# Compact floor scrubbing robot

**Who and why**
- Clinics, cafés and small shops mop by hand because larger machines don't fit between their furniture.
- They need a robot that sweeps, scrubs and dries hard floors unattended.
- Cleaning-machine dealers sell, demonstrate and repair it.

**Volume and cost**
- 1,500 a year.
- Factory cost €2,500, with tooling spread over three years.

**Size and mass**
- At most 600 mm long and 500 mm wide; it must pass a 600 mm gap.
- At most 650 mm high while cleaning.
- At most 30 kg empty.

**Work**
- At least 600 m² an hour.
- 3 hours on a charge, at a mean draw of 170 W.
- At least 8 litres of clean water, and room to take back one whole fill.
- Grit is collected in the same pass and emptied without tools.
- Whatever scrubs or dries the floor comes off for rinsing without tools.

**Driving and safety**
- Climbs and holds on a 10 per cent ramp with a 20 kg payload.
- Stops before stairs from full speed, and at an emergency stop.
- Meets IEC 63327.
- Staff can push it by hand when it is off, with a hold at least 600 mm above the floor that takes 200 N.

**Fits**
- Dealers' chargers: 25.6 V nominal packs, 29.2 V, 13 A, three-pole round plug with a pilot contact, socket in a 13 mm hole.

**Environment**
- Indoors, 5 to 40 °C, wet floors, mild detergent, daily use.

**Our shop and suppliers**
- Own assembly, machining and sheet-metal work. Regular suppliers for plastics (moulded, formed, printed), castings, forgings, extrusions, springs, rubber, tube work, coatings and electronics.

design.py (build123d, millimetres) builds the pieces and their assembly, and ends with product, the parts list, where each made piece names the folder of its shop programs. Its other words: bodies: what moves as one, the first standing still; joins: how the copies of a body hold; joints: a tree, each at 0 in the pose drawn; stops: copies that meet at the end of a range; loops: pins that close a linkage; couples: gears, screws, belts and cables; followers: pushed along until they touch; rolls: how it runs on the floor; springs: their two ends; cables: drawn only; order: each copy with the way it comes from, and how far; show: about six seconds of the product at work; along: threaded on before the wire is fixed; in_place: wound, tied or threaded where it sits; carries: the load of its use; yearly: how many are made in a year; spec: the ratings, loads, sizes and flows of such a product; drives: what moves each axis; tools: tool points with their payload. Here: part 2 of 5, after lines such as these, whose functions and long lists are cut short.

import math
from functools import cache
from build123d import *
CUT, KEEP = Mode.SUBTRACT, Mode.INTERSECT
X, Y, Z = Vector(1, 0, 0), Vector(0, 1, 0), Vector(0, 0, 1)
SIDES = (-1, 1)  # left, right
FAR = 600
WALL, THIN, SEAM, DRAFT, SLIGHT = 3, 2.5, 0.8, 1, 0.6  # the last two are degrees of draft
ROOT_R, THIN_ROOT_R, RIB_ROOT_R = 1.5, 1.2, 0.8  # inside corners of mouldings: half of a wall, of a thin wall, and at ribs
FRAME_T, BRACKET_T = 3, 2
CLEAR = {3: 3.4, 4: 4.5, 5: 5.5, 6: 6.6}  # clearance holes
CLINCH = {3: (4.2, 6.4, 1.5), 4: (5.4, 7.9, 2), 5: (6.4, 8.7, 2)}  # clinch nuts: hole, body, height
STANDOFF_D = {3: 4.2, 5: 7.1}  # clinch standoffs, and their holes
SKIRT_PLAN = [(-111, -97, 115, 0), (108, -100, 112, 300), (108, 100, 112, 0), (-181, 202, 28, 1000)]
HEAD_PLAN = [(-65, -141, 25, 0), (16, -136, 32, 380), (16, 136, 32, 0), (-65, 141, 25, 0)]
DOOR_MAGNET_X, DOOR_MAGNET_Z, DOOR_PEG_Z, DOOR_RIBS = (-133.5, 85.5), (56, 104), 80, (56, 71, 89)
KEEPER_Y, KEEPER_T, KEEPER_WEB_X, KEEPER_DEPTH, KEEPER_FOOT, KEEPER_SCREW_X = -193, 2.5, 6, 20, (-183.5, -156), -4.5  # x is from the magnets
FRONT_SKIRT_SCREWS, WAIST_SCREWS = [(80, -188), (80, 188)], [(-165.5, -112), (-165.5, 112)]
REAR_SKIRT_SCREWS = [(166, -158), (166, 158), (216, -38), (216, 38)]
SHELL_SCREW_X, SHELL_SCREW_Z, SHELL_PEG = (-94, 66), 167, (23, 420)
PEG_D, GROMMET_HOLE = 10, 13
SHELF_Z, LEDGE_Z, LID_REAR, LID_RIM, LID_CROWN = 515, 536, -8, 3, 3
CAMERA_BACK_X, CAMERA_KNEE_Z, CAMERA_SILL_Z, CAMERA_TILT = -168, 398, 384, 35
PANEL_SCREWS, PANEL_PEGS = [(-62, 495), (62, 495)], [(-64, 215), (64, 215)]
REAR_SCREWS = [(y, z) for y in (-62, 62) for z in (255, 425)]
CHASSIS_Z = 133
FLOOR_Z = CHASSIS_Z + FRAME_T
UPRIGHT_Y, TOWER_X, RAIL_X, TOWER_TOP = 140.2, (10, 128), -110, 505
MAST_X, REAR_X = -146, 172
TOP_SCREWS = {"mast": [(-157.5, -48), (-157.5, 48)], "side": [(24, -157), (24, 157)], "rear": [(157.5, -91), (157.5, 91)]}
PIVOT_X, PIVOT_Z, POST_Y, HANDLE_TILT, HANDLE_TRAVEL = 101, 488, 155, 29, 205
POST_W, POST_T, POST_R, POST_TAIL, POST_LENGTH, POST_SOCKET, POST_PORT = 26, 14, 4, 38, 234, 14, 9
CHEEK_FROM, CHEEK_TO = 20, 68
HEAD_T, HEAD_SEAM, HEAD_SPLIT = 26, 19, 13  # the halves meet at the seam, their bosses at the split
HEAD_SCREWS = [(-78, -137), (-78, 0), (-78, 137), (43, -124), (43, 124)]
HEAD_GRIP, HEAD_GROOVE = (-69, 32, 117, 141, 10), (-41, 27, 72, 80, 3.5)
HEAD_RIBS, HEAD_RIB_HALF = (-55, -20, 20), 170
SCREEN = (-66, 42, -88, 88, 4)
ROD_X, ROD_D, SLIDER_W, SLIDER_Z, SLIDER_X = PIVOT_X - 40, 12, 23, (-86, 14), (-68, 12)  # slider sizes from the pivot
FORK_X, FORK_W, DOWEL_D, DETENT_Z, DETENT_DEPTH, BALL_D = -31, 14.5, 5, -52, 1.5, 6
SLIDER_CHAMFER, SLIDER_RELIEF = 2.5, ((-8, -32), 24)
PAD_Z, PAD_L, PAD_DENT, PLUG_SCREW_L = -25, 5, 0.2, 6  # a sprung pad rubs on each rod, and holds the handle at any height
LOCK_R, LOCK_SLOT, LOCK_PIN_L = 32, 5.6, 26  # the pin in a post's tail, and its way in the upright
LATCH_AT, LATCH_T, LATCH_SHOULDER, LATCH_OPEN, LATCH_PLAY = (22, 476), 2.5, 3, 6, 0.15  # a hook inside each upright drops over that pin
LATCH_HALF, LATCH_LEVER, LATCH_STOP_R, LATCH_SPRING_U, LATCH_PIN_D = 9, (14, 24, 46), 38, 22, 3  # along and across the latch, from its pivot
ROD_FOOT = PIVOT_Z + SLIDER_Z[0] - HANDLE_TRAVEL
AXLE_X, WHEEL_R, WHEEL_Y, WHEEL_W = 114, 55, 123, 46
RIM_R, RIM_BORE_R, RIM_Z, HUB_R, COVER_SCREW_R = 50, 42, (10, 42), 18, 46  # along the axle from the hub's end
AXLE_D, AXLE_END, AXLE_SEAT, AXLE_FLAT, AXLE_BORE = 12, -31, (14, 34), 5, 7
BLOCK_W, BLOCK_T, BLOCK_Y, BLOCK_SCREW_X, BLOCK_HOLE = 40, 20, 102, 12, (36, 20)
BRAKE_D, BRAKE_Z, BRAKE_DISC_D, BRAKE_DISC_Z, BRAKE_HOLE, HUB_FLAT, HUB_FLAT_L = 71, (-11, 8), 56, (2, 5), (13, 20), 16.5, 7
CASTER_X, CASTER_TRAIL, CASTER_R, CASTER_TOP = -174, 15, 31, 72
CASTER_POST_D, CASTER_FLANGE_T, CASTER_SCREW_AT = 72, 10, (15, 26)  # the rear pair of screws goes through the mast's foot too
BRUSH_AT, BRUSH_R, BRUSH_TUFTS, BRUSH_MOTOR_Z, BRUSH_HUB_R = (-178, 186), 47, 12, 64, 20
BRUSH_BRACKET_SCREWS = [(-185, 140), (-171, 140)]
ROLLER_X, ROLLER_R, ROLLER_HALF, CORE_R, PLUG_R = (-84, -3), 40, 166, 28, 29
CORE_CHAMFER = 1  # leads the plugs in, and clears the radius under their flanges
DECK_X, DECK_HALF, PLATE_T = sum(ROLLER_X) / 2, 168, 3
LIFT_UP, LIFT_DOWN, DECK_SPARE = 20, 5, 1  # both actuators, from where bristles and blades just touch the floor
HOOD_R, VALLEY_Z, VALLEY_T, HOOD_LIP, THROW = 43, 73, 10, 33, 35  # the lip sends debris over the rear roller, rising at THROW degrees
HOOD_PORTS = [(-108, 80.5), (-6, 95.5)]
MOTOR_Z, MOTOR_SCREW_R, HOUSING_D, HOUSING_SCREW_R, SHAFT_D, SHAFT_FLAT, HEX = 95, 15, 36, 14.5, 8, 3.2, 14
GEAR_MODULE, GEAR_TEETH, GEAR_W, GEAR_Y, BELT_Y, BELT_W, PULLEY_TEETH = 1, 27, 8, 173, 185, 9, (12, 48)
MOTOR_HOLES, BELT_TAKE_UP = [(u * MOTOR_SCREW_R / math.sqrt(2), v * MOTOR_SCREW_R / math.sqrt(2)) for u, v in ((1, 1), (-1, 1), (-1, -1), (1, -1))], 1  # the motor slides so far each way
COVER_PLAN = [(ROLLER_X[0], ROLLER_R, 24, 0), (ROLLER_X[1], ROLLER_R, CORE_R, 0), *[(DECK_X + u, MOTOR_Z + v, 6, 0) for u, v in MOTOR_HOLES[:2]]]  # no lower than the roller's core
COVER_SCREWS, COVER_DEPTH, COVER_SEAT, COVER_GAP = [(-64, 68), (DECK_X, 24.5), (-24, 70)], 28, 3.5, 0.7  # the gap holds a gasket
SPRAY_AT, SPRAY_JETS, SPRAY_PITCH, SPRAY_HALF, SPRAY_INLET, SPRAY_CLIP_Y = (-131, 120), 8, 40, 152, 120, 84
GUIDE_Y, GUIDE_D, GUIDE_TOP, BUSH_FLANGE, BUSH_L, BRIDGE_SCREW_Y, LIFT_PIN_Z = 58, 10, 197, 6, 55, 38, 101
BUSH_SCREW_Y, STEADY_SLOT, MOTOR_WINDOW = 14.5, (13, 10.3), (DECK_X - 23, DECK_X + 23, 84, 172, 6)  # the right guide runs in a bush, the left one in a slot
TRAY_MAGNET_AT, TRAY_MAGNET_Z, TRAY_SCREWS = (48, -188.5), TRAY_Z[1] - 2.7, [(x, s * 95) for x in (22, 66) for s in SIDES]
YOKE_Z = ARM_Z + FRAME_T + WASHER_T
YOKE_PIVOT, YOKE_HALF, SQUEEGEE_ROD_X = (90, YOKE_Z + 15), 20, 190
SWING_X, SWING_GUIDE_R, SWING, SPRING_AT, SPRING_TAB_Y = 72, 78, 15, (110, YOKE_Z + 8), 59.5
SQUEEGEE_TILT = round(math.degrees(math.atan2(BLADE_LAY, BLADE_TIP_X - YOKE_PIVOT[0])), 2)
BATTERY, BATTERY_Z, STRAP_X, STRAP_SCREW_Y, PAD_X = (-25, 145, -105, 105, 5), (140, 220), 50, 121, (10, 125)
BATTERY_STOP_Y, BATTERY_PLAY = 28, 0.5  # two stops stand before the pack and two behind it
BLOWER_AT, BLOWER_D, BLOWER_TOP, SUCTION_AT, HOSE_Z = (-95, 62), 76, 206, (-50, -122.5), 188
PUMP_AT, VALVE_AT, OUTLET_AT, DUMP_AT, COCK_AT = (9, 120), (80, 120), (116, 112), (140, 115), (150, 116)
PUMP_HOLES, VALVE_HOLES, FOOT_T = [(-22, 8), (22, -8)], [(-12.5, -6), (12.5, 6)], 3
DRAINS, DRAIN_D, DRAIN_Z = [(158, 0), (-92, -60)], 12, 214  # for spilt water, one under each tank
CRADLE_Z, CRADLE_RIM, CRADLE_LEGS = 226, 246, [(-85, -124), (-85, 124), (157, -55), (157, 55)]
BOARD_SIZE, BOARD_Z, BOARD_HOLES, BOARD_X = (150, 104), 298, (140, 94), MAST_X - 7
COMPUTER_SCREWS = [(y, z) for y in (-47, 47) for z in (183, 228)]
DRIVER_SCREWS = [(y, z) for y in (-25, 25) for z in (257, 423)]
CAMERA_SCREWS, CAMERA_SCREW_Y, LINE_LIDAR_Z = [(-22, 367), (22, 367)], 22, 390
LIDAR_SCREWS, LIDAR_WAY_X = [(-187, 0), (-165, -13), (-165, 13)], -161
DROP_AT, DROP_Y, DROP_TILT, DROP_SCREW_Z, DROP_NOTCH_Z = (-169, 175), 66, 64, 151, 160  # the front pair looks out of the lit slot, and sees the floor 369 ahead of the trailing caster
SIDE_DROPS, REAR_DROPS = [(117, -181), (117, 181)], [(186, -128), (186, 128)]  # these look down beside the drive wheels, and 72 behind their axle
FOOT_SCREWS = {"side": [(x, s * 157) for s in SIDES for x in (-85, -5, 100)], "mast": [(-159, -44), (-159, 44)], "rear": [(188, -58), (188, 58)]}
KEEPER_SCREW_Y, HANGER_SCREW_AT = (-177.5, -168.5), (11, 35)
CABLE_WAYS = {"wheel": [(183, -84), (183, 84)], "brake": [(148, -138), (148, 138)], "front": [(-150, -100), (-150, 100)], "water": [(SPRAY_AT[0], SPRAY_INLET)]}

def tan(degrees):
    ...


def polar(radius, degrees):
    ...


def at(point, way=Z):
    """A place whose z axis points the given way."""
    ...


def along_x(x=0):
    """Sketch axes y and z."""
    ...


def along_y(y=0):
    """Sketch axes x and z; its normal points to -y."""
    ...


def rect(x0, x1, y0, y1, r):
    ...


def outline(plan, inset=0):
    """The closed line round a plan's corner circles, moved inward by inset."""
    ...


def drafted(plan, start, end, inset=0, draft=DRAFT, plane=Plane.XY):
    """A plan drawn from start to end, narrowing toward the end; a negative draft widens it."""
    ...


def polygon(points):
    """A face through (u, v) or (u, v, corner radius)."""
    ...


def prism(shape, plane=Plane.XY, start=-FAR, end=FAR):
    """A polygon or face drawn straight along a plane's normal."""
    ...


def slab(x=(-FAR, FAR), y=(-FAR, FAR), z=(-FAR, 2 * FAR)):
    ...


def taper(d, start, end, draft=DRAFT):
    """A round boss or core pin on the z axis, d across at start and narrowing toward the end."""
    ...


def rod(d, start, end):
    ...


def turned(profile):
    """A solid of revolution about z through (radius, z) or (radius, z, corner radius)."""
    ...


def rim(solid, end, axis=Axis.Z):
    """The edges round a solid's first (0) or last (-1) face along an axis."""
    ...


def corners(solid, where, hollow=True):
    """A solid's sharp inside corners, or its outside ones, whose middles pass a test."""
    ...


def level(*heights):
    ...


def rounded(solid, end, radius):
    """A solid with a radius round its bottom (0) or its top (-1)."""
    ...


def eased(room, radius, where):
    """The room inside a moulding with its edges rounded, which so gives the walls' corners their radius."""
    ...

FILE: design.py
# ---------------------------------------------------------------- the handle's head, built about the posts' axis at its underside

def head_form(upper, inset=0):
    past = bool(inset)
    with BuildPart() as form:
        if upper:
            add(drafted(HEAD_PLAN, HEAD_SEAM - past, HEAD_T - inset, inset, 2))
            fillet(rim(form.part, -1), 6 - inset)
            add(drafted(rect(*SCREEN), HEAD_T - 1.5 - inset, HEAD_T + 1, -inset, -2), mode=CUT)
        else:
            add(drafted(HEAD_PLAN, HEAD_SEAM + past, inset, inset, 2))
            fillet(rim(form.part, 0), 8 - inset)
            for (u0, u1, y0, y1, r), depth in ((HEAD_GRIP, 9), (HEAD_GROOVE, 3)):
                add([rounded(drafted(rect(u0, u1, *sorted((s * y0, s * y1)), r), -1, depth + inset, -inset, 12), -1, THIN_ROOT_R + inset) for s in SIDES], mode=CUT)
    return form.part


def post_plan(y=0):
    return rect(-POST_W / 2, POST_W / 2, y - POST_T / 2, y + POST_T / 2, POST_R)


def make_head_bottom():
    with BuildPart() as part:
        add([drafted(post_plan(s * POST_Y), -1, HEAD_SPLIT, -4.2, SLIGHT) for s in SIDES])
        with Locations(*HEAD_SCREWS):
            add(taper(10.4, HEAD_SPLIT, 0, -SLIGHT))
        add([prism([(u - 0.8, 0), (u + 0.8, 0), (u + 0.6, HEAD_SPLIT), (u - 0.6, HEAD_SPLIT)], along_y(), -HEAD_RIB_HALF, HEAD_RIB_HALF) for u in HEAD_RIBS])
        add(head_form(False, 1.2), mode=KEEP)
        add(head_form(False) - eased(head_form(False, THIN), THIN_ROOT_R, level(THIN)))
        add([drafted(post_plan(s * POST_Y), HEAD_SPLIT - 1, POST_SOCKET + WALL, -2.4, SLIGHT) for s in SIDES])
        for s in SIDES:
            inner = POST_Y - POST_T / 2
            add(drafted(rect(-POST_W / 2 + 1, POST_W / 2 - 1, *sorted((s * (inner - 2.8), s * (inner - 0.4))), 1), 1, -10, draft=SLIGHT))  # knuckle
            add(drafted(post_plan(s * POST_Y), POST_SOCKET, -11, -0.1, -SLIGHT), mode=CUT)
        with Locations(*[(u, s * POST_Y, POST_SOCKET) for s in SIDES for u in (-POST_PORT, 0, POST_PORT)]):
            add(rod(CLEAR[4], -1, 5), mode=CUT)
        with Locations(*HEAD_SCREWS):
            add(taper(6.2, HEAD_SPLIT - THIN, -1, -SLIGHT), mode=CUT)
            add(rod(3.2, 0, HEAD_T), mode=CUT)
    return part.part


def make_head_top():
    with BuildPart() as part:
        add(head_form(True) - head_form(True, THIN))
        add(drafted(rect(*SCREEN), HEAD_T, HEAD_T - 6, 3.5, 1), mode=CUT)
        with Locations(*HEAD_SCREWS):
            add(taper(6, HEAD_SPLIT, HEAD_T - 1.5, -SLIGHT))
            add(taper(2.3, HEAD_SPLIT, HEAD_T - 2.2, SLIGHT), mode=CUT)
    return part.part


# ---------------------------------------------------------------- bent sheet

def strip(path, thickness, plane, start, end):
    """Sheet bent along a centre line, with an inside radius of one thickness, drawn from start to end."""
    points, edges = [Vector(*p) for p in path], []
    ways = [(b - a).normalized() for a, b in zip(points, points[1:])]
    for hand in SIDES:
        edge = []
        for point, first, last in zip(points, ways[:1] + ways, ways + ways[-1:]):
            corner = point + Z.cross(first + last) * (hand * thickness / 2 / (1 + first.dot(last)))
            turn = first.cross(last).Z * hand
            edge.append((corner.X, corner.Y) if abs(turn) < 1e-9 else (corner.X, corner.Y, thickness * (1 if turn > 0 else 2)))
        edges += edge[::hand]
    return prism(edges, plane, start, end)


def flange(root, out, up, leg, thickness):
    """A square bend that starts at root, on its inside face, and the leg after it. leg: (place along the bend, reach beyond it, corner radius)."""
    root, across = Vector(root), Vector([abs(v) for v in out.cross(up)])
    span = [u for u, reach, *_ in leg if reach == 0]
    section = Face(Wire.make_polygon([root + across * u - up * depth for u, depth in ((min(span), 0), (max(span), 0), (max(span), thickness), (min(span), thickness))]))
    bend = Solid.revolve(section, 90, Axis(root + up * thickness, out.cross(up)))
    plane = Plane(root + (out + up) * thickness, across, across.cross(up))
    return [bend, Solid.extrude(plane * polygon(leg), out * thickness)]


def tab(start, end, reach, radius=4):
    return [(start, 0), (end, 0), (end, reach, radius), (start, reach, radius)]


def drill(places, d, depth=8):
    """Feature: plain holes through a sheet at places on either of its faces."""
    with Locations(*places):
        Cylinder(d / 2, depth, mode=CUT)


def countersink(places, screw=3):
    """Feature: holes for ISO 10642 heads, at places whose z points out of the face."""
    head = 2.24 * screw / 2
    with Locations(*places):
        add(turned([(0, 0), (0, -3.5), (CLEAR[screw] / 2, -3.5), (CLEAR[screw] / 2, CLEAR[screw] / 2 - head), (head, 0)]), mode=CUT)


def on(z, points, way=Z):
    return [at((x, y, z), way) for x, y in points]


def pair(x, y, half):
    return [(x, y - half), (x, y + half)]


ACTUATORS = [(DECK_X, 0), (SQUEEGEE_ROD_X, 0)]
ACTUATOR_SCREWS = [p for x, y in ACTUATORS for p in pair(x, y, 14)]
BUSH_SCREWS = [p for s in SIDES for p in pair(DECK_X, s * GUIDE_Y, BUSH_SCREW_Y)]
BLOCK_SCREWS = [(AXLE_X + u * BLOCK_SCREW_X, s * BLOCK_Y) for s in SIDES for u in SIDES]
BLOWER_FEET = [tuple(polar(28, angle))[:2] for angle in (90, 210, 330)]
BLOWER_SCREWS = [(BLOWER_AT[0] + x, BLOWER_AT[1] + y) for x, y in BLOWER_FEET]
PUMP_SCREWS = [(x + u, y + v) for (x, y), holes in ((PUMP_AT, PUMP_HOLES), (VALVE_AT, VALVE_HOLES)) for u, v in holes]  # the valve's too
DROP_SCREWS = [(s * DROP_Y + u * 5, DROP_SCREW_Z) for s in SIDES for u in SIDES]
FLOOR_DROP_SCREWS = [(x + s * 9, y) for x, y in SIDE_DROPS + REAR_DROPS for s in SIDES]
CASTER_SCREWS = [p for s in SIDES for p in pair(CASTER_X + s * CASTER_SCREW_AT[0], 0, CASTER_SCREW_AT[1])]
KEEPER_SCREWS = [(x + KEEPER_SCREW_X, y) for x in DOOR_MAGNET_X for y in KEEPER_SCREW_Y]
HANGER_SCREWS = [(YOKE_PIVOT[0] + u * HANGER_SCREW_AT[0], s * HANGER_SCREW_AT[1]) for s in SIDES for u in SIDES]
SPRAY_CLIPS, SPRAY_CLIP_SLOT = pair(SPRAY_AT[0], 0, SPRAY_CLIP_Y), 6.5
BATTERY_STOPS = [p for s, x in zip(SIDES, BATTERY) for p in pair(x + s * (BATTERY_PLAY + STANDOFF_D[5] / 2), 0, BATTERY_STOP_Y)]
CHASSIS_GROMMETS = [p for row in CABLE_WAYS.values() for p in row]
CHASSIS_NUTS = [*FRONT_SKIRT_SCREWS, *REAR_SKIRT_SCREWS, *(p for row in FOOT_SCREWS.values() for p in row), *BUSH_SCREWS, *CRADLE_LEGS, *pair(STRAP_X, 0, STRAP_SCREW_Y)]
BOARD_SCREWS = [(u * BOARD_HOLES[0] / 2, BOARD_Z + v * BOARD_HOLES[1] / 2) for u in SIDES for v in SIDES]


def make_chassis():
    with BuildPart() as part:
        add(prism(Face(outline(SKIRT_PLAN, 16)), Plane.XY, CHASSIS_Z, FLOOR_Z))
        add(prism(Face(outline(rect(*MOTOR_WINDOW)))), mode=CUT)  # the roller motor rises into this window
        add(prism(Face(outline(rect(-113, -77, -72, 11, 12)))), mode=CUT)  # blower exhaust and front drain
        for points, d in ((CHASSIS_NUTS, CLINCH[4][0]), (BLOCK_SCREWS, CLEAR[6]), (CASTER_SCREWS, CLEAR[5]), (TRAY_SCREWS + PUMP_SCREWS, CLINCH[3][0]), (DRAINS[:1], DRAIN_D + 4), ([COCK_AT], 13.2),
                          (BLOWER_SCREWS + HANGER_SCREWS + BRUSH_BRACKET_SCREWS + SPRAY_CLIPS[:1] + WAIST_SCREWS, CLEAR[4]),
                          (ACTUATOR_SCREWS + FLOOR_DROP_SCREWS + KEEPER_SCREWS, CLEAR[3]), (BATTERY_STOPS, STANDOFF_D[5]),
                          ([*ACTUATORS, (DECK_X, GUIDE_Y)], 11), ([(DECK_X, -GUIDE_Y)], STEADY_SLOT[0]), (CHASSIS_GROMMETS, GROMMET_HOLE)):
            drill(on(CHASSIS_Z, points), d)
        with BuildSketch(Plane.XY.offset(CHASSIS_Z)):  # the spray tube's second clip finds its place in a slot
            with Locations(SPRAY_CLIPS[1]):
                SlotOverall(SPRAY_CLIP_SLOT, CLEAR[4], rotation=90)
        extrude(amount=FRAME_T, mode=CUT)
    return part.part


def lock_way():
    """The lock pin's way: straight up, then round the raised pivot to an end that stops the handle's tilt."""
    pivot = Vector(PIVOT_X, PIVOT_Z)
    top, short = pivot + polar(LOCK_R, 270), math.degrees((LOCK_SLOT - DOWEL_D) / 2 / LOCK_R)
    with BuildSketch() as way:
        with BuildLine(mode=Mode.PRIVATE):
            swing = CenterArc(pivot, LOCK_R, 270, short - HANDLE_TILT)
        SlotArc(swing, LOCK_SLOT)
        with Locations(top - Y * (HANDLE_TRAVEL + 1) / 2):
            SlotCenterToCenter(HANDLE_TRAVEL + 1, LOCK_SLOT, rotation=90)
        fillet(way.vertices().sort_by_distance(top - (X + Y) * LOCK_SLOT / 2)[0], 2)
    return way.face()


LATCH_REACH = Vector(PIVOT_X, PIVOT_Z) + polar(LOCK_R, 270 - HANDLE_TILT) - Vector(LATCH_AT)  # to the seated pin
LATCH_SPRING = dict(wire=0.7, outer=5, active_coils=22, free_length=24, fitted_length=30, ends="hooks")
LATCH_PINS = [polar(LATCH_STOP_R, LATCH_OPEN), Vector(LATCH_SPRING_U, -LATCH_HALF - LATCH_SPRING["fitted_length"] - LATCH_PIN_D / 2)]  # its stop, and its spring's anchor


def latch_place(y):
    """On the latch's pivot: x points to the seated pin, and z to the left."""
    return Plane((LATCH_AT[0], y, LATCH_AT[1]), (LATCH_REACH.X, 0, LATCH_REACH.Y), -Y).location


def latch_pin_places(side):
    """On an upright's outer face, z pointing out of it."""
    return [at((latch_place(side * (UPRIGHT_Y + FRAME_T)) * Pos(pin)).position, Y * side) for pin in LATCH_PINS]


@cache
def left_upright():
    t, face = FRAME_T, -UPRIGHT_Y - FRAME_T
    low, high, root, (front, rear) = FLOOR_Z + 2 * t, TOWER_TOP - 2 * t, ROD_FOOT - 2 * t, TOWER_X
    reach, tab_end, half = POST_Y + 14 + face - t, ROD_X + 13, 22
    gap = MOTOR_WINDOW[0] - 3, MOTOR_WINDOW[1] + 3  # the foot is parted where the roller motor rises
    with BuildPart() as part:
        add(prism([(-100, low), (gap[0], low), (gap[0], low + 5, 4), (gap[1], low + 5, 4), (gap[1], low), (118, low), (rear, low + 10), (rear, high - 12, 6), (tab_end + 3, high - 12, 2), (tab_end, high), (front, high),
                   (front, CRADLE_Z, 3), (RAIL_X, CRADLE_Z, 6), (RAIL_X, low + 10)], along_y(), UPRIGHT_Y, -face))
        relief = [(half + 5, root + 33, 4), (half + 5, root - 5, 2.4), (half, root - 5, 2.4), (half, root)]
        add(prism([(ROD_X + u, *rest) for u, *rest in relief] + [(ROD_X - u, *rest) for u, *rest in relief[::-1]], along_y()), mode=CUT)
        add([prism(opening, along_y()) for opening in (Face(outline(rect(36, 78, 290, 400, 12))), lock_way())], mode=CUT)
        for foot in ((-100, gap[0]), (gap[1], 118)):
            add(flange((0, face, low), -Z, -Y, tab(*foot, 19), t))
        add(flange((0, face, high), Z, -Y, tab(front, tab_end, reach), t))
        add(flange((0, face, root), Z, -Y, tab(ROD_X - half, ROD_X + half, reach - 2), t))
        drill(on(FLOOR_Z, FOOT_SCREWS["side"][:3]), CLEAR[4])
        drill(on(FLOOR_Z, [(ROD_X, -POST_Y)]), 9)  # for the key
        drill(on(ROD_FOOT, [(ROD_X, -POST_Y)]), CLEAR[5])
        drill(on(TOWER_TOP, [(ROD_X, -POST_Y)]), ROD_D + 0.2)
        drill(on(TOWER_TOP, TOP_SCREWS["side"][:1]), CLINCH[4][0])
        drill([at((x, face, SHELL_SCREW_Z), Y) for x in SHELL_SCREW_X], CLINCH[4][0])
        drill([at((SHELL_PEG[0], face, SHELL_PEG[1]), Y)], GROMMET_HOLE)
        drill([latch_place(face)], 5)
        drill(latch_pin_places(-1), LATCH_PIN_D)
    return part.part


def make_left_upright():
    return left_upright()


def make_right_upright():
    with BuildPart() as part:
        add(mirror(left_upright(), Plane.XZ, mode=Mode.PRIVATE))
    return part.part


def facing(x, points, way):
    return [at((x, y, z), way) for y, z in points]


def make_mast():
    t, half = FRAME_T, 78
    low, high, nose = FLOOR_Z + 2 * t, LEDGE_Z - WALL - 2 * t, MAST_X - t
    with BuildPart() as part:
        add(prism([(-half, low), (half, low), (half, high - 18), (58, high), (-58, high), (-half, high - 18)], along_x(), MAST_X, MAST_X + t))
        add(prism(Face(outline(rect(-42, 42, 435, 500, 10))), along_x()), mode=CUT)
        add(flange((MAST_X, 0, low), -Z, -X, tab(-half, half, 18), t))
        add(flange((MAST_X, 0, high), Z, -X, [(-58, 0), (58, 0), (58, 15, 3), (20, 15, 3), (20, 45, 8), (-20, 45, 8), (-20, 15, 3), (-58, 15, 3)], t))  # the tongue carries the lidar
        drill(on(FLOOR_Z, FOOT_SCREWS["mast"]), CLEAR[4])
        drill(on(FLOOR_Z, CASTER_SCREWS[2:]), CLEAR[5])
        drill(on(high + 2 * t, TOP_SCREWS["mast"]), CLINCH[3][0])
        drill(on(high + 2 * t, LIDAR_SCREWS), CLEAR[3])
        drill(on(high + 2 * t, [(LIDAR_WAY_X, 0)]), 9)
        for points, d in ((PANEL_SCREWS, CLEAR[4]), (PANEL_PEGS, GROMMET_HOLE), (BOARD_SCREWS + COMPUTER_SCREWS + CAMERA_SCREWS + DROP_SCREWS, CLINCH[3][0]),
                          ([(s * CAMERA_SCREW_Y, LINE_LIDAR_Z) for s in SIDES], 8)):
            drill(facing(MAST_X, points, X), d)
    return part.part


def make_rear_upright():
    t, half, wide = FRAME_T, 72, 100
    low, high = FLOOR_Z + 2 * t, TOWER_TOP - 2 * t
    edge = [(26, low + 8, 3), (26, low), (half, low), (half, 440, 20), (wide, 475, 10), (wide, high), (82, high), (82, high - 8, 3)]
    with BuildPart() as part:
        add(prism(edge + [(-y, *rest) for y, *rest in edge[::-1]], along_x(), REAR_X, REAR_X + t))
        add(prism(Face(outline(rect(-45, 45, 170, 235, 10))), along_x()), mode=CUT)
        for s in SIDES:
            add(flange((REAR_X + t, 0, low), -Z, X, tab(s * 26, s * half, 17), t))
            add(flange((REAR_X, 0, high), Z, -X, tab(s * 82, s * wide, 19), t))
        drill(on(FLOOR_Z, FOOT_SCREWS["rear"]), CLEAR[4])
        drill(on(TOWER_TOP, TOP_SCREWS["rear"]), CLINCH[4][0])
        drill(facing(REAR_X, REAR_SCREWS + DRIVER_SCREWS, X), CLINCH[4][0])
    return part.part


CAMERA_PLACE = Plane((CAMERA_BACK_X, 0, CAMERA_KNEE_Z), Y, (-polar(1, CAMERA_TILT).X, 0, -polar(1, CAMERA_TILT).Y)).location * Pos(0, -15, -17)  # its back, z toward the floor ahead


def make_camera_bracket():
    t = BRACKET_T
    top, middle = (CAMERA_PLACE * Pos(0, -12, -t / 2)).position, MAST_X - t / 2
    with BuildPart() as part:
        add(strip([(middle, 358), (middle, top.Z - (middle - top.X) / tan(CAMERA_TILT)), (top.X, top.Z)], t, along_y(), -34, 34))
        drill(facing(MAST_X, CAMERA_SCREWS + [(s * CAMERA_SCREW_Y, LINE_LIDAR_Z) for s in SIDES], X), CLEAR[3])
        drill([CAMERA_PLACE * Pos(s * CAMERA_SCREW_Y, 0, 0) for s in SIDES], CLEAR[3])
    return part.part


def make_door_keeper():
    """An angle: its web takes a push on the door edgewise, and its face holds the magnets."""
    t, (outer, inner) = KEEPER_T, KEEPER_FOOT
    root, deep, high = KEEPER_Y + 2 * t, KEEPER_Y + KEEPER_DEPTH, CHASSIS_Z - 2 * t
    low, top = DOOR_MAGNET_Z[0] - 8, DOOR_MAGNET_Z[1] + 6
    with BuildPart() as part:
        add(prism([(root, low), (deep - 5, low, 4), (deep, top - 2, 6), (inner, high - 8, 4), (inner, high), (outer, high), (outer, top, 3), (root, top)], along_x(), KEEPER_WEB_X, KEEPER_WEB_X + t))
        add(flange((KEEPER_WEB_X, root, 0), -Y, -X, tab(low, top, 10.5), t))
        add(flange((KEEPER_WEB_X, 0, high), Z, -X, tab(outer, inner, 14), t))
        drill(on(CHASSIS_Z, [(KEEPER_SCREW_X, y) for y in KEEPER_SCREW_Y]), CLINCH[3][0])
        drill([at((0, KEEPER_Y, DOOR_PEG_Z), Y)], 4.8)
    return part.part


DROP_PLACE = Pos(DROP_AT[0], 0, DROP_AT[1]) * Rot(0, DROP_TILT, 0)  # the sensor's back; it looks along -z


def make_sensor_bracket():
    t = BRACKET_T
    knee, end = [(DROP_PLACE * Pos(u, 0, t / 2)).position for u in (12, -7)]
    with BuildPart() as part:
        add(strip([(MAST_X - t / 2, DROP_SCREW_Z - 6), (MAST_X - t / 2, knee.Z), (knee.X, knee.Z), (end.X, end.Z)], t, along_y(), -13, 13))
        drill(facing(MAST_X, [(y - DROP_Y, z) for y, z in DROP_SCREWS[2:]], X), CLEAR[3])
        drill([DROP_PLACE * place for place in on(0, pair(0, 0, 9))], CLEAR[3])
    return part.part


def make_battery_strap():
    t, side = 1.5, BATTERY[3] + 1.5
    half = [(STRAP_SCREW_Y + 9, FLOOR_Z + t / 2), (side, FLOOR_Z + t / 2), (side, BATTERY_Z[1] + 2.8 + t / 2)]
    with BuildPart() as part:
        add(strip(half + [(-y, z) for y, z in half[::-1]], t, along_x(), -12, 12))
        drill(on(FLOOR_Z, pair(0, 0, STRAP_SCREW_Y)), CLEAR[4])
    return part.part


def make_battery_pad():
    with BuildPart() as part:
        with BuildSketch():
            RectangleRounded(24, 180, 3)
        extrude(amount=4)
    return part.part


def make_brush_bracket():
    t, (x, y) = BRACKET_T, BRUSH_AT
    with BuildPart() as part:
        add(strip([(130, CHASSIS_Z - t / 2), (y - 22, CHASSIS_Z - t / 2), (y - 22, BRUSH_MOTOR_Z - t / 2), (y + 15, BRUSH_MOTOR_Z - t / 2)], t, along_x(), x - 15, x + 15))
        drill(on(CHASSIS_Z, BRUSH_BRACKET_SCREWS), CLINCH[4][0])
        drill(on(BRUSH_MOTOR_Z, [BRUSH_AT]), 8.2)
        drill(on(BRUSH_MOTOR_Z, [(x + s * 8.5, y) for s in SIDES]), CLEAR[3])
    return part.part


# ---------------------------------------------------------------- handle

def make_post():
    """Aluminium profile with a cable way and two screw ports, on the pivot's origin."""
    with BuildPart() as part:
        add(prism(post_section(), Plane.XY, -POST_TAIL, POST_LENGTH + POST_SOCKET))
        drill([at((0, 0, 0), Y)], DOWEL_D + 0.1, 2 * POST_T)
        drill([at((0, 0, -LOCK_R), Y)], DOWEL_D - 0.02, 2 * POST_T)  # lock pin
        with Locations(*[(s * POST_PORT, 0, POST_LENGTH + POST_SOCKET) for s in SIDES]):
            add(rod(4, -14, 0), mode=CUT)  # tapped M4
    return part.part


def post_section():
    with BuildSketch() as section:
        RectangleRounded(POST_W, POST_T, POST_R)
        RectangleRounded(11.6, POST_T - 4, 1.5, mode=CUT)
        with Locations(*[(s * POST_PORT, 0) for s in SIDES]):
            Circle(1.65, mode=CUT)
    return section.face()


def make_post_cheek():
    """Glide pad on the post's inner face."""
    with BuildPart() as part:
        add(drafted(rect(-POST_W / 2 + 2, POST_W / 2 - 2, -(CHEEK_TO - CHEEK_FROM) / 2, (CHEEK_TO - CHEEK_FROM) / 2, 2), 0, THIN, draft=8))
    return part.part


SLIDER_OUTLINE = [(SLIDER_X[0], SLIDER_Z[0], 4), (FORK_X + 2, SLIDER_Z[0], 4), (SLIDER_X[1], -9, 8), (SLIDER_X[1], SLIDER_Z[1], 8), (SLIDER_X[0], SLIDER_Z[1], 4)]
SLIDER_PLUGS = [at((SLIDER_X[0], 0, z), -X) for z in (DETENT_Z, PAD_Z)]
BALL_X, PAD_BACK_X, SPRING_SEAT_X = ROD_X - (ROD_D + BALL_D) / 2, ROD_X - ROD_D / 2 + PAD_DENT - PAD_L, PIVOT_X + SLIDER_X[0] + PLUG_SCREW_L

def make_slider():
    with BuildPart() as part:
        add(prism(SLIDER_OUTLINE, along_y(), -SLIDER_W / 2, SLIDER_W / 2))
        chamfer(rim(part.part, 0, Axis.Y) + rim(part.part, -1, Axis.Y), SLIDER_CHAMFER)  # clears the upright's bends
        add(slab(x=(FORK_X, 50), y=(-FORK_W / 2, FORK_W / 2)), mode=CUT)
        drill(across(0, [(0, 0)], Y), DOWEL_D - 0.02, 2 * SLIDER_W)
        drill(across(0, SLIDER_RELIEF[:1], Y), SLIDER_RELIEF[1], 2 * SLIDER_W)  # clears the lock pin
        drill([Pos(ROD_X - PIVOT_X, 0, 0)], ROD_D + 2, 200)
        with Locations(*SLIDER_PLUGS):
            add([rod(BALL_D + 0.2, -26, 0), rod(6.8, -11, 0), rod(8, -8, 0)], mode=CUT)  # ball or pad, and its spring; tapped M8
    return part.part


HANDLE_ROD_LENGTH = TOWER_TOP + 1 - ROD_FOOT


def handle_rod_profile():
    """The ball drops into the groove when the handle is stowed."""
    r, flank, z = ROD_D / 2, DETENT_DEPTH / tan(30), DETENT_Z - SLIDER_Z[0]
    return [(0, 0), (r - 0.5, 0), (r, 0.5), (r, z - flank), (r - DETENT_DEPTH, z), (r, z + flank), (r, HANDLE_ROD_LENGTH - 0.5), (r - 0.5, HANDLE_ROD_LENGTH), (0, HANDLE_ROD_LENGTH)]


def tapped(d, depth, drilled):
    """A blind tapped hole that goes down from z = 0, with the drill's point."""
    core = {3: 2.5, 4: 3.3, 5: 4.2, 6: 5, 10: 8.5}[d] / 2
    return turned([(0, 0), (0, -drilled - core * 0.6), (core, -drilled), (core, -depth), (d / 2, -depth), (d / 2, 0)])


def make_handle_rod():
    with BuildPart() as part:
        add(turned(handle_rod_profile()))
        with Locations(Rot(180, 0, 0)):
            add(tapped(5, 12, 16), mode=CUT)
    return part.part


def make_latch():
    """The hook's face is square to the line from the pivot, so a push on the handle can't open it; the pin lifts it by the slope at its nose."""
    pin, r, half, (front, rear, top) = LATCH_REACH.length, DOWEL_D / 2, LATCH_HALF, LATCH_LEVER
    face, throat, back, short = pin + r + LATCH_PLAY, r + 0.5, 15, math.degrees(LATCH_PLAY / LATCH_STOP_R)
    with BuildPart() as part:
        with BuildSketch():
            add(polygon([(-half, -half, 8), (48, -half, 4), (pin - 5, throat, 2), (face, throat, 1.5), (face, -r, 0.5), (pin + 5, -r, 1), (pin + 17, 8, 2), (pin + 10, back, 4),
                         (rear, back, 4), (rear, top, 4.9), (front, top, 4.9), (front, half, 4), (-half, half, 8)]))
            Circle(3.1, mode=CUT)
            with Locations((LATCH_SPRING_U, 4 - half)):  # for the spring's hook
                Circle(1.25, mode=CUT)
            with BuildLine(mode=Mode.PRIVATE):
                swing = CenterArc((0, 0), LATCH_STOP_R, short, LATCH_OPEN - 2 * short)
            SlotArc(swing, LATCH_PIN_D + 2 * LATCH_PLAY, mode=CUT)
        extrude(amount=LATCH_T / 2, both=True)
    return part.part


SQUEEGEE = Pos(YOKE_PIVOT[0], 0, YOKE_PIVOT[1]) * Rot(0, -SQUEEGEE_TILT, 0) * Pos(-YOKE_PIVOT[0], 0, -YOKE_PIVOT[1])  # yoke and squeegee at rest


def over_yoke(x, height):
    """The z of a plane that lies so high over the resting yoke's underside."""
    return round(YOKE_PIVOT[1] + (x - YOKE_PIVOT[0]) * tan(SQUEEGEE_TILT) + (YOKE_Z + height - YOKE_PIVOT[1]) / polar(1, SQUEEGEE_TILT).X, 2)


SQUEEGEE_PIN_Z, SQUEEGEE_SEAT_Z = over_yoke(SQUEEGEE_ROD_X, -2), over_yoke(SQUEEGEE_ROD_X + 9, BRACKET_T)
BALL_SEAT = 2.2  # from the ball's centre to the end coil that it lies in
DETENT_SPRING = dict(wire=0.6, outer=5.8, active_coils=7, free_length=17.5, fitted_length=round(BALL_X - BALL_SEAT - SPRING_SEAT_X, 2), ends="closed")
PAD_SPRING = dict(wire=1, outer=5.8, active_coils=5, free_length=13.2, fitted_length=round(PAD_BACK_X - SPRING_SEAT_X, 1), ends="closed")  # 32 N: the sliders drag 35 N dry and 25 wet, and the handle weighs 13
ROLLER_SPRING = dict(wire=0.9, outer=7, active_coils=5, free_length=17, fitted_length=12, ends="closed")  # 25 N, from the shaft's end: holds the roller on its idler bearing and seal
DECK_SPRING = dict(wire=1.4, outer=18, active_coils=10, free_length=86, fitted_length=CHASSIS_Z - VALLEY_Z, ends="closed")  # on the left guide, against the weight of the drive on the right
SQUEEGEE_SPRING = dict(wire=1.8, outer=19, active_coils=13, free_length=93, fitted_length=round(CHASSIS_Z - SQUEEGEE_SEAT_Z, 2), ends="closed")  # round the actuator's rod
CENTRING_SPRING = dict(wire=0.8, outer=8, active_coils=22, free_length=31, fitted_length=SPRING_TAB_Y - YOKE_HALF, ends="hooks")
HOOK_HOLES = [(SPRING_AT[0] + s * 3, SPRING_AT[1]) for s in SIDES]


def coil(spring):
    with BuildPart() as part:
        with BuildSketch():
            Circle(spring["outer"] / 2)
            Circle(spring["outer"] / 2 - spring["wire"], mode=CUT)
        extrude(amount=spring["fitted_length"])
    return part.part


def make_detent_spring():
    return coil(DETENT_SPRING)


def make_pad_spring():
    return coil(PAD_SPRING)


def make_latch_spring():
    return coil(LATCH_SPRING)


def make_roller_spring():
    return coil(ROLLER_SPRING)


def make_deck_spring():
    return coil(DECK_SPRING)


def make_squeegee_spring():
    return coil(SQUEEGEE_SPRING)


def make_centring_spring():
    return coil(CENTRING_SPRING)


# ---------------------------------------------------------------- hub motor wheels, along the axle from the hub's end

SEAT_R = 13.99  # 28 N7
COVER_SCREW_PLACES = [Pos(polar(COVER_SCREW_R, 60 * k + 7)) for k in range(6)]
SHELL_OUTSIDE = [(HUB_R - 0.5, 0), (HUB_R, 0.5), (HUB_R, RIM_Z[0]), (RIM_R - 0.5, RIM_Z[0]), (RIM_R, RIM_Z[0] + 0.5), (RIM_R, RIM_Z[1])]
SHELL_INSIDE = [(RIM_BORE_R + 0.5, RIM_Z[1]), (RIM_BORE_R, RIM_Z[1] - 0.5), (RIM_BORE_R, AXLE_SEAT[0]), (14.5, AXLE_SEAT[0]), (SEAT_R, AXLE_SEAT[0] - 0.5),
                (SEAT_R, AXLE_SEAT[0] - 8), (11, AXLE_SEAT[0] - 8), (11, 0)]  # seats of a 6001 bearing and a 12 x 22 seal
COVER_OUTSIDE = [(HUB_R - 0.5, AXLE_SEAT[1]), (HUB_R, AXLE_SEAT[1] + 0.5), (HUB_R, RIM_Z[1] - 2), (RIM_BORE_R - 0.5, RIM_Z[1] - 2), (RIM_BORE_R - 0.02, RIM_Z[1] - 1.5),
                 (RIM_BORE_R - 0.02, RIM_Z[1]), (RIM_R + 1, RIM_Z[1]), (RIM_R + 1, WHEEL_W - 1), (38, WHEEL_W - 1), (37, WHEEL_W), (0, WHEEL_W)]
COVER_INSIDE = [(0, RIM_Z[1] + 1), (11, RIM_Z[1] + 1), (11, RIM_Z[1]), (SEAT_R, RIM_Z[1]), (SEAT_R, AXLE_SEAT[1] + 0.5), (14.5, AXLE_SEAT[1])]  # 6001 seat
AXLE_PROFILE = [(0, AXLE_END), (AXLE_D / 2 - 0.5, AXLE_END), (AXLE_D / 2, AXLE_END + 0.5), (AXLE_D / 2, AXLE_SEAT[0]), (8.015, AXLE_SEAT[0]), (8.015, AXLE_SEAT[1] - 1), (7.6, AXLE_SEAT[1]),
                (AXLE_D / 2, AXLE_SEAT[1]), (AXLE_D / 2, RIM_Z[1] - 0.5), (AXLE_D / 2 - 0.5, RIM_Z[1]), (0, RIM_Z[1])]
AXLE_CABLE_Z, AXLE_FLAT_Z = 17.5, (AXLE_END + 1.5, BRAKE_Z[0] - 1.5)
LEAD_HOLE, LEAD_WAYS = 5, [at((0, 0, AXLE_CABLE_Z), s * X) for s in SIDES]  # one for the sensors' cores, one for the phases


def make_wheel_shell():
    with BuildPart() as part:
        add(turned(SHELL_OUTSIDE + SHELL_INSIDE))
        add([slab(x=(s * HUB_FLAT, s * RIM_R), z=(0, HUB_FLAT_L)) for s in SIDES], mode=CUT)  # the flats drive the brake's disc
        with Locations(*[place * Pos(0, 0, RIM_Z[1]) for place in COVER_SCREW_PLACES]):
            add(tapped(3, 8, 11), mode=CUT)
    return part.part


def make_wheel_cover():
    with BuildPart() as part:
        add(turned(COVER_OUTSIDE + COVER_INSIDE))
        with Locations(*[place * Pos(0, 0, WHEEL_W - 1) for place in COVER_SCREW_PLACES]):
            add(turned([(0, 0), (0, -3), (1.7, -3), (1.7, -1.66), (3.36, 0)]), mode=CUT)
    return part.part


def make_tyre():
    with BuildPart() as part:
        add(turned([(RIM_R, RIM_Z[0]), (WHEEL_R, RIM_Z[0], 3.5), (WHEEL_R, WHEEL_W - 1, 3), (RIM_R + 1.2, WHEEL_W - 1), (RIM_R + 1.2, RIM_Z[1] - 0.2), (RIM_R, RIM_Z[1] - 0.2)]))
    return part.part


def make_axle():
    with BuildPart() as part:
        add(turned(AXLE_PROFILE))
        add(turned([(0, AXLE_END), (AXLE_BORE / 2, AXLE_END), (AXLE_BORE / 2, AXLE_CABLE_Z + 3), (0, AXLE_CABLE_Z + 4.8)]), mode=CUT)
        add([way * rod(LEAD_HOLE, 0, 10) for way in LEAD_WAYS], mode=CUT)
        add(slab(x=(AXLE_FLAT, 10), z=AXLE_FLAT_Z), mode=CUT)
    return part.part


BLOCK_TOP = CHASSIS_Z - WHEEL_R
BLOCK_OUTLINE = [(-BLOCK_W / 2, -14, 6), (BLOCK_W / 2, -14, 6), (BLOCK_W / 2, BLOCK_TOP), (-BLOCK_W / 2, BLOCK_TOP)]
BLOCK_SET_SCREWS = [at((BLOCK_W / 2, s * 5, 0), X) for s in SIDES]
BRAKE_SCREWS = [(s * BRAKE_HOLE[0], BRAKE_HOLE[1]) for s in SIDES]


def make_axle_block():
    with BuildPart() as part:
        add(prism(BLOCK_OUTLINE, along_y(), -BLOCK_T / 2, BLOCK_T / 2))
        drill([at((0, 0, 0), Y)], AXLE_D + 0.02, 50)
        drill([at((0, 0, BLOCK_HOLE[0]), Y)], BLOCK_HOLE[1], 50)
        drill(across(0, BRAKE_SCREWS, Y), CLEAR[4], 50)
        with Locations(*BLOCK_SET_SCREWS):
            add(rod(6, -BLOCK_W / 2, 0), mode=CUT)  # tapped M6
        with Locations(*[(s * BLOCK_SCREW_X, 0, BLOCK_TOP) for s in SIDES]):
            add(tapped(6, 15, 19), mode=CUT)
    return part.part


POST_HEIGHT = CHASSIS_Z - CASTER_TOP
CASTER_POST_PROFILE = [(0, 0), (10.5, 0), (11, 0.5), (11, 20), (20, POST_HEIGHT - CASTER_FLANGE_T), (CASTER_POST_D / 2, POST_HEIGHT - CASTER_FLANGE_T), (CASTER_POST_D / 2, POST_HEIGHT), (0, POST_HEIGHT)]
POST_TAPS = on(POST_HEIGHT, [(x - CASTER_X, y) for x, y in CASTER_SCREWS])


def make_caster_post():
    with BuildPart() as part:
        add(turned(CASTER_POST_PROFILE))
        with Locations(Rot(180, 0, 0)):
            add(tapped(10, 18, 24), mode=CUT)
        with Locations(*POST_TAPS):
            add(rod(5, -CASTER_FLANGE_T, 0), mode=CUT)  # tapped M5 through
    return part.part


def d_shaft(d, flat, start, end):
    return rod(d, start, end) - slab(x=(flat, d))


def brush_hub_form(inset=0):
    return rounded(taper(2 * (BRUSH_HUB_R - inset) + 0.15, 38 - bool(inset), 56 - inset, SLIGHT), -1, THIN + THIN_ROOT_R - inset)


def make_brush_hub():
    with BuildPart() as part:
        add(brush_hub_form())
        add(brush_hub_form(THIN), mode=CUT)
        add(taper(11.5, 55, 41))
        fillet(corners(part.part, level(56 - THIN)), THIN_ROOT_R)
        add(taper(6.05, 44, 57, -SLIGHT) - Pos(2.52, 0, 44) * Rot(0, SLIGHT, 0) * slab(x=(0, 5)), mode=CUT)
        drill([Pos(0, 0, 42)], CLEAR[3])
    return part.part


# ---------------------------------------------------------------- roller deck

def hood_section():
    way, outward = polar(1, THROW), polar(1, 90 + THROW)
    leaves = Vector(ROLLER_X[1], ROLLER_R) + outward * HOOD_R
    band = lambda length, depth: polygon([tuple(p)[:2] for p in (leaves, leaves + way * length, leaves + way * length + outward * depth, leaves + outward * depth)])
    with BuildSketch() as section:
        with Locations(*[(x, ROLLER_R) for x in ROLLER_X]):
            Circle(HOOD_R + THIN)
        with Locations((DECK_X, VALLEY_Z - VALLEY_T / 2)):
            Rectangle(30, VALLEY_T)
        with Locations(*HOOD_PORTS):
            Circle(4)
        add(band(HOOD_LIP, THIN))
        with Locations(*[(x, ROLLER_R) for x in ROLLER_X]):
            Circle(HOOD_R, mode=CUT)
        add(band(2 * HOOD_R, -3 * HOOD_R), mode=CUT)
        with Locations((0, VALLEY_Z - VALLEY_T - 50)):
            Rectangle(400, 100, mode=CUT)
        with Locations(*HOOD_PORTS):
            Circle(1.65, mode=CUT)
    return section.face()


BRIDGE_SCREWS = pair(DECK_X, 0, BRIDGE_SCREW_Y)
HOOD_TAPS = [((DECK_X, s * GUIDE_Y, VALLEY_Z), 5) for s in SIDES]


def make_deck_hood():
    with BuildPart() as part:
        add(prism(hood_section(), along_y(), -DECK_HALF, DECK_HALF))
        for point, d in HOOD_TAPS:
            add(Pos(point) * rod(d, -VALLEY_T, 0), mode=CUT)  # tapped through
        drill(on(VALLEY_Z, BRIDGE_SCREWS), CLEAR[4], 3 * VALLEY_T)
        with Locations(*[at((x, s * DECK_HALF, z), s * Y) for x, z in HOOD_PORTS for s in SIDES]):
            add(rod(4, -12, 0), mode=CUT)  # tapped M4
    return part.part


def across(y, points, way):
    return [at((x, y, z), way) for x, z in points]


ROLLERS = [(x, ROLLER_R) for x in ROLLER_X]
IDLERS = [(ROLLER_X[0] + k * GEAR_MODULE * GEAR_TEETH, ROLLER_R) for k in (1, 2)]
HOUSING_SCREWS = [(x, z + s * HOUSING_SCREW_R) for x, z in ROLLERS for s in SIDES]
MOTOR_SCREWS = [(DECK_X + u, MOTOR_Z + v) for u, v in MOTOR_HOLES]
PLATE_OUT = DECK_HALF + PLATE_T


def make_drive_plate():
    front, rear, *top = [(x, z, r + 0.5, 0) for x, z, r, _ in COVER_PLAN]
    slant = math.degrees(math.atan2(MOTOR_Z - ROLLER_R, DECK_X - ROLLER_X[1]))
    with BuildPart() as part:
        add(prism(Face(outline([front, rear, (*HOOD_PORTS[1], 8, 0), *top, (*HOOD_PORTS[0], 8, 0)])), along_y(), -PLATE_OUT, -DECK_HALF))
        for points, d in ((ROLLERS, 18), (HOOD_PORTS, CLEAR[4]), (COVER_SCREWS, CLINCH[3][0])):
            drill(across(DECK_HALF, points, Y), d)
        with BuildSketch(along_y(PLATE_OUT)):  # the motor slides in these to tighten the belt
            for points, d in (([(DECK_X, MOTOR_Z)], 16.2), (MOTOR_SCREWS, CLEAR[3])):
                with Locations(*points):
                    SlotCenterToCenter(2 * BELT_TAKE_UP, d, rotation=slant)
        extrude(amount=PLATE_T, mode=CUT)
        countersink(across(PLATE_OUT, HOUSING_SCREWS, Y))
        countersink(across(DECK_HALF, IDLERS, -Y))
    return part.part


def make_idler_plate():
    with BuildPart() as part:
        add(prism(Face(outline([(*ROLLERS[0], 10, 0), (*ROLLERS[1], 10, 0), (*HOOD_PORTS[1], 9, 0), (*HOOD_PORTS[0], 9, 0)])), along_y(), DECK_HALF, PLATE_OUT))
        for points, d in ((ROLLERS, CLEAR[3]), (HOOD_PORTS, CLEAR[4])):
            drill(across(-DECK_HALF, points, Y), d)
    return part.part


HOUSING_L = 18.5
HOUSING_OUTSIDE = [(HOUSING_D / 2, 0), (HOUSING_D / 2, HOUSING_L - 1), (HOUSING_D / 2 - 1, HOUSING_L)]
HOUSING_INSIDE = [(8.9, HOUSING_L), (8.5, HOUSING_L - 0.4), (8.5, 14), (11, 14), (11, 0.4), (11.4, 0)]  # seats of an 11 x 17 lip seal and two 608 bearings


def make_bearing_housing():
    with BuildPart() as part:
        add(turned(HOUSING_OUTSIDE + HOUSING_INSIDE))
        with Locations(*[at((0, s * HOUSING_SCREW_R, 0), -Z) for s in SIDES]):
            add(tapped(3, 8, 11), mode=CUT)
    return part.part


CLIP_Z, CLIP_W = GEAR_Y + GEAR_W - DECK_HALF + 0.05, 0.75  # groove of a DIN 6799 6 clip, outward from the drive plate's inner face
SHAFT_Z, SHAFT_POINT = (-41, -19, -14, 26), 5  # hexagon, shoulder, journal; the point finds the roller's funnel
SHAFT_FLAT_FROM = 1


def make_roller_shaft():
    tail, neck, seat, tip = SHAFT_Z
    r = SHAFT_D / 2
    with BuildPart() as part:
        with BuildSketch(Plane.XY.offset(tail)):
            RegularPolygon(HEX / 2, 6, major_radius=False)
        extrude(amount=tip - tail)
        add(turned([(0, tail), (HEX / 2 + 1.5 - SHAFT_POINT, tail), (HEX / 2 + 1.5, tail + SHAFT_POINT), (HEX / 2 + 1.5, neck), (5.5, neck), (5.5, seat), (r, seat), (r, CLIP_Z), (3, CLIP_Z), (3, CLIP_Z + CLIP_W),
                    (r, CLIP_Z + CLIP_W), (r, tip - 0.5), (r - 0.5, tip), (0, tip)]), mode=KEEP)
        add([slab(x=(s * SHAFT_FLAT, s * 10), z=(SHAFT_FLAT_FROM, tip)) for s in SIDES], mode=CUT)
    return part.part


STUB_COLLAR, STUB_L = 2, 12.5
STUB_GROOVE = STUB_COLLAR + GEAR_W + 0.1
STUB_PROFILE = [(5.5, 0), (5.5, STUB_COLLAR), (3.99, STUB_COLLAR), (3.99, STUB_GROOVE), (3, STUB_GROOVE), (3, STUB_GROOVE + CLIP_W), (3.99, STUB_GROOVE + CLIP_W), (3.99, STUB_L - 0.5), (3.5, STUB_L)]


def make_idler_stub():
    with BuildPart() as part:
        add(turned([(1.5, 0), *STUB_PROFILE, (1.5, STUB_L)]))  # tapped M3 through
    return part.part


def gear_outline(backlash=0.3):
    pitch = GEAR_MODULE * GEAR_TEETH / 2
    base, root, tip = pitch * polar(1, 20).X, pitch - 1.25 * GEAR_MODULE, pitch + GEAR_MODULE
    involute = lambda r: math.degrees(math.tan(math.acos(base / r)) - math.acos(base / r))
    half = lambda r: 90 / GEAR_TEETH - math.degrees(backlash / 4 / pitch) + involute(pitch) - involute(r)
    edges = []
    for k in range(GEAR_TEETH):
        mid, step = 360 * k / GEAR_TEETH, 360 / GEAR_TEETH
        for s in SIDES:
            edges.append(Edge.make_line(polar(root, mid + s * half(base)), polar(base, mid + s * half(base))))
            edges.append(Edge.make_three_point_arc(*(polar(r, mid + s * half(r)) for r in (base, pitch, tip))))
        edges.append(Edge.make_line(polar(tip, mid - half(tip)), polar(tip, mid + half(tip))))
        edges.append(Edge.make_line(polar(root, mid + half(base)), polar(root, mid + step - half(base))))
    return Face(Wire(edges))


@cache
def gear_blank():
    with BuildPart() as part:
        add(prism(gear_outline(), Plane.XY, 0, GEAR_W))
        for start, end in ((-1, 2.7), (GEAR_W + 1, GEAR_W - 2.7)):  # cored to a web
            add(taper(20.6, start, end, 3) - taper(12.6, start, end, -3), mode=CUT)
    return part.part


def make_roller_gear():
    with BuildPart() as part:
        add(gear_blank())
        add(taper(12.2, 0, DECK_HALF - GEAR_Y))  # bears on the bearing's inner ring
        add(taper(24, 0, -1.5, 3) - taper(20.5, 0, -1.5, -3))  # splash rim
        add([rod(SHAFT_D + 0.05, -4, GEAR_W) & slab(x=(-SHAFT_FLAT - 0.03, SHAFT_FLAT + 0.03)), rod(SHAFT_D + 0.05, -5, DECK_HALF - GEAR_Y + SHAFT_FLAT_FROM + 0.2)], mode=CUT)
    return part.part


def make_idler_gear():
    with BuildPart() as part:
        add(gear_blank())
        drill([Pos(0, 0, 4)], SHAFT_D + 0.2, 10)
    return part.part


def drive_cover_form(inset=0):
    with BuildPart() as form:
        add(drafted(COVER_PLAN, -PLATE_OUT - COVER_GAP + bool(inset), -PLATE_OUT - COVER_DEPTH + inset, inset, SLIGHT, along_y()))
        fillet(rim(form.part, -1, Axis.Y), 3.5 - inset)
    return form.part


def make_drive_cover():
    with BuildPart() as part:
        add(drive_cover_form() - drive_cover_form(2))
        with Locations(*across(PLATE_OUT, COVER_SCREWS, Y)):
            add(taper(9.6, 0, COVER_DEPTH - 1, -SLIGHT))
            add(taper(6.2, COVER_SEAT, COVER_DEPTH + 1, -SLIGHT), mode=CUT)
            add(rod(CLEAR[3], 0, 4), mode=CUT)
    return part.part


def make_cover_gasket():
    return gasket(outline(COVER_PLAN, -0.5), outline(COVER_PLAN, 2), 1)


def make_roller_core():
    with BuildPart() as part:
        with BuildSketch(Plane.XY.offset(THIN - ROLLER_HALF)):
            Circle(CORE_R)
            Circle(CORE_R - THIN, mode=CUT)
        extrude(amount=2 * (ROLLER_HALF - THIN))
        chamfer(part.edges().filter_by(GeomType.CIRCLE).group_by(SortBy.RADIUS)[0], CORE_CHAMFER)
    return part.part


PLUG_L, PLUG_D = 22, 2 * (CORE_R - THIN) - 0.05
SHAFT_TAIL = ROLLER_HALF - DECK_HALF - SHAFT_Z[0]  # from the drive plug's face, as are the floors of its hexagon and of its spring's pocket
HEX_FLOOR, POCKET_FLOOR = SHAFT_TAIL + 2, SHAFT_TAIL + ROLLER_SPRING["fitted_length"]


def make_drive_plug():
    with BuildPart() as part:
        add([taper(2 * PLUG_R, THIN, 0), taper(PLUG_D, THIN, PLUG_L, SLIGHT), taper(21, PLUG_L, HEX_FLOOR + THIN), taper(12, HEX_FLOOR, POCKET_FLOOR + THIN)])
        add(taper(29, PLUG_L, PLUG_L + 4.2, 45))
        add([taper(2 * (CORE_R - 2 * THIN), -1, PLUG_L - THIN, SLIGHT), taper(HEX + 12, PLUG_L - THIN, PLUG_L + 4, 45)], mode=CUT)  # the funnel leads the shaft in
        fillet(corners(part.part, lambda point: point.Z < PLUG_L + 3 or point.Z > PLUG_L + 4.05), THIN_ROOT_R)
        with BuildSketch(Plane.XY.offset(PLUG_L - 3)):
            RegularPolygon(HEX / 2 + 0.2, 6, major_radius=False)
        extrude(amount=HEX_FLOOR - PLUG_L + 3, taper=SLIGHT, mode=CUT)
        add(taper(ROLLER_SPRING["outer"] - 0.04, POCKET_FLOOR, HEX_FLOOR, -2), mode=CUT)  # grips the spring's end coil
    return part.part


PLUG_SEAT = [(11.4, 0), (11.015, 0.4), (11.015, 7), (9, 7)]  # of a 608 bearing, turned and bonded


def idler_plug_moulding():
    with BuildPart() as part:
        add([taper(2 * PLUG_R, THIN, 0), taper(PLUG_D, THIN, PLUG_L - 8, SLIGHT)])
        add(taper(2 * (CORE_R - 2 * THIN), PLUG_L, THIN, SLIGHT), mode=CUT)
        add(taper(27.4, THIN, 9.5))
        fillet(corners(part.part, level(THIN)), THIN_ROOT_R)
        add([taper(21.2, 0, 6.6), rod(18, 0, 10)], mode=CUT)
    return part.part


def make_idler_plug():
    with BuildPart() as part:
        add(idler_plug_moulding())
        add(turned([(0, 0), *PLUG_SEAT, (0, PLUG_SEAT[-1][1])]), mode=CUT)
    return part.part


SPRAY_HOLES = [at((0, (k - (SPRAY_JETS - 1) / 2) * SPRAY_PITCH, -4), -Z) for k in range(SPRAY_JETS)]


def make_spray_tube():
    with BuildPart() as part:
        add(Rot(90, 0, 0) * (rod(8, -SPRAY_HALF, SPRAY_HALF) - rod(6, -FAR, FAR)))
        drill(SPRAY_HOLES, 1.2, 4)
        drill([Pos(0, SPRAY_INLET, 4)], 3, 4)
    return part.part


GUIDE_SHOULDER, GUIDE_L, GUIDE_HEX, GUIDE_STUD = CHASSIS_Z - LIFT_UP - DECK_SPARE - VALLEY_Z, GUIDE_TOP - VALLEY_Z, 13, VALLEY_T
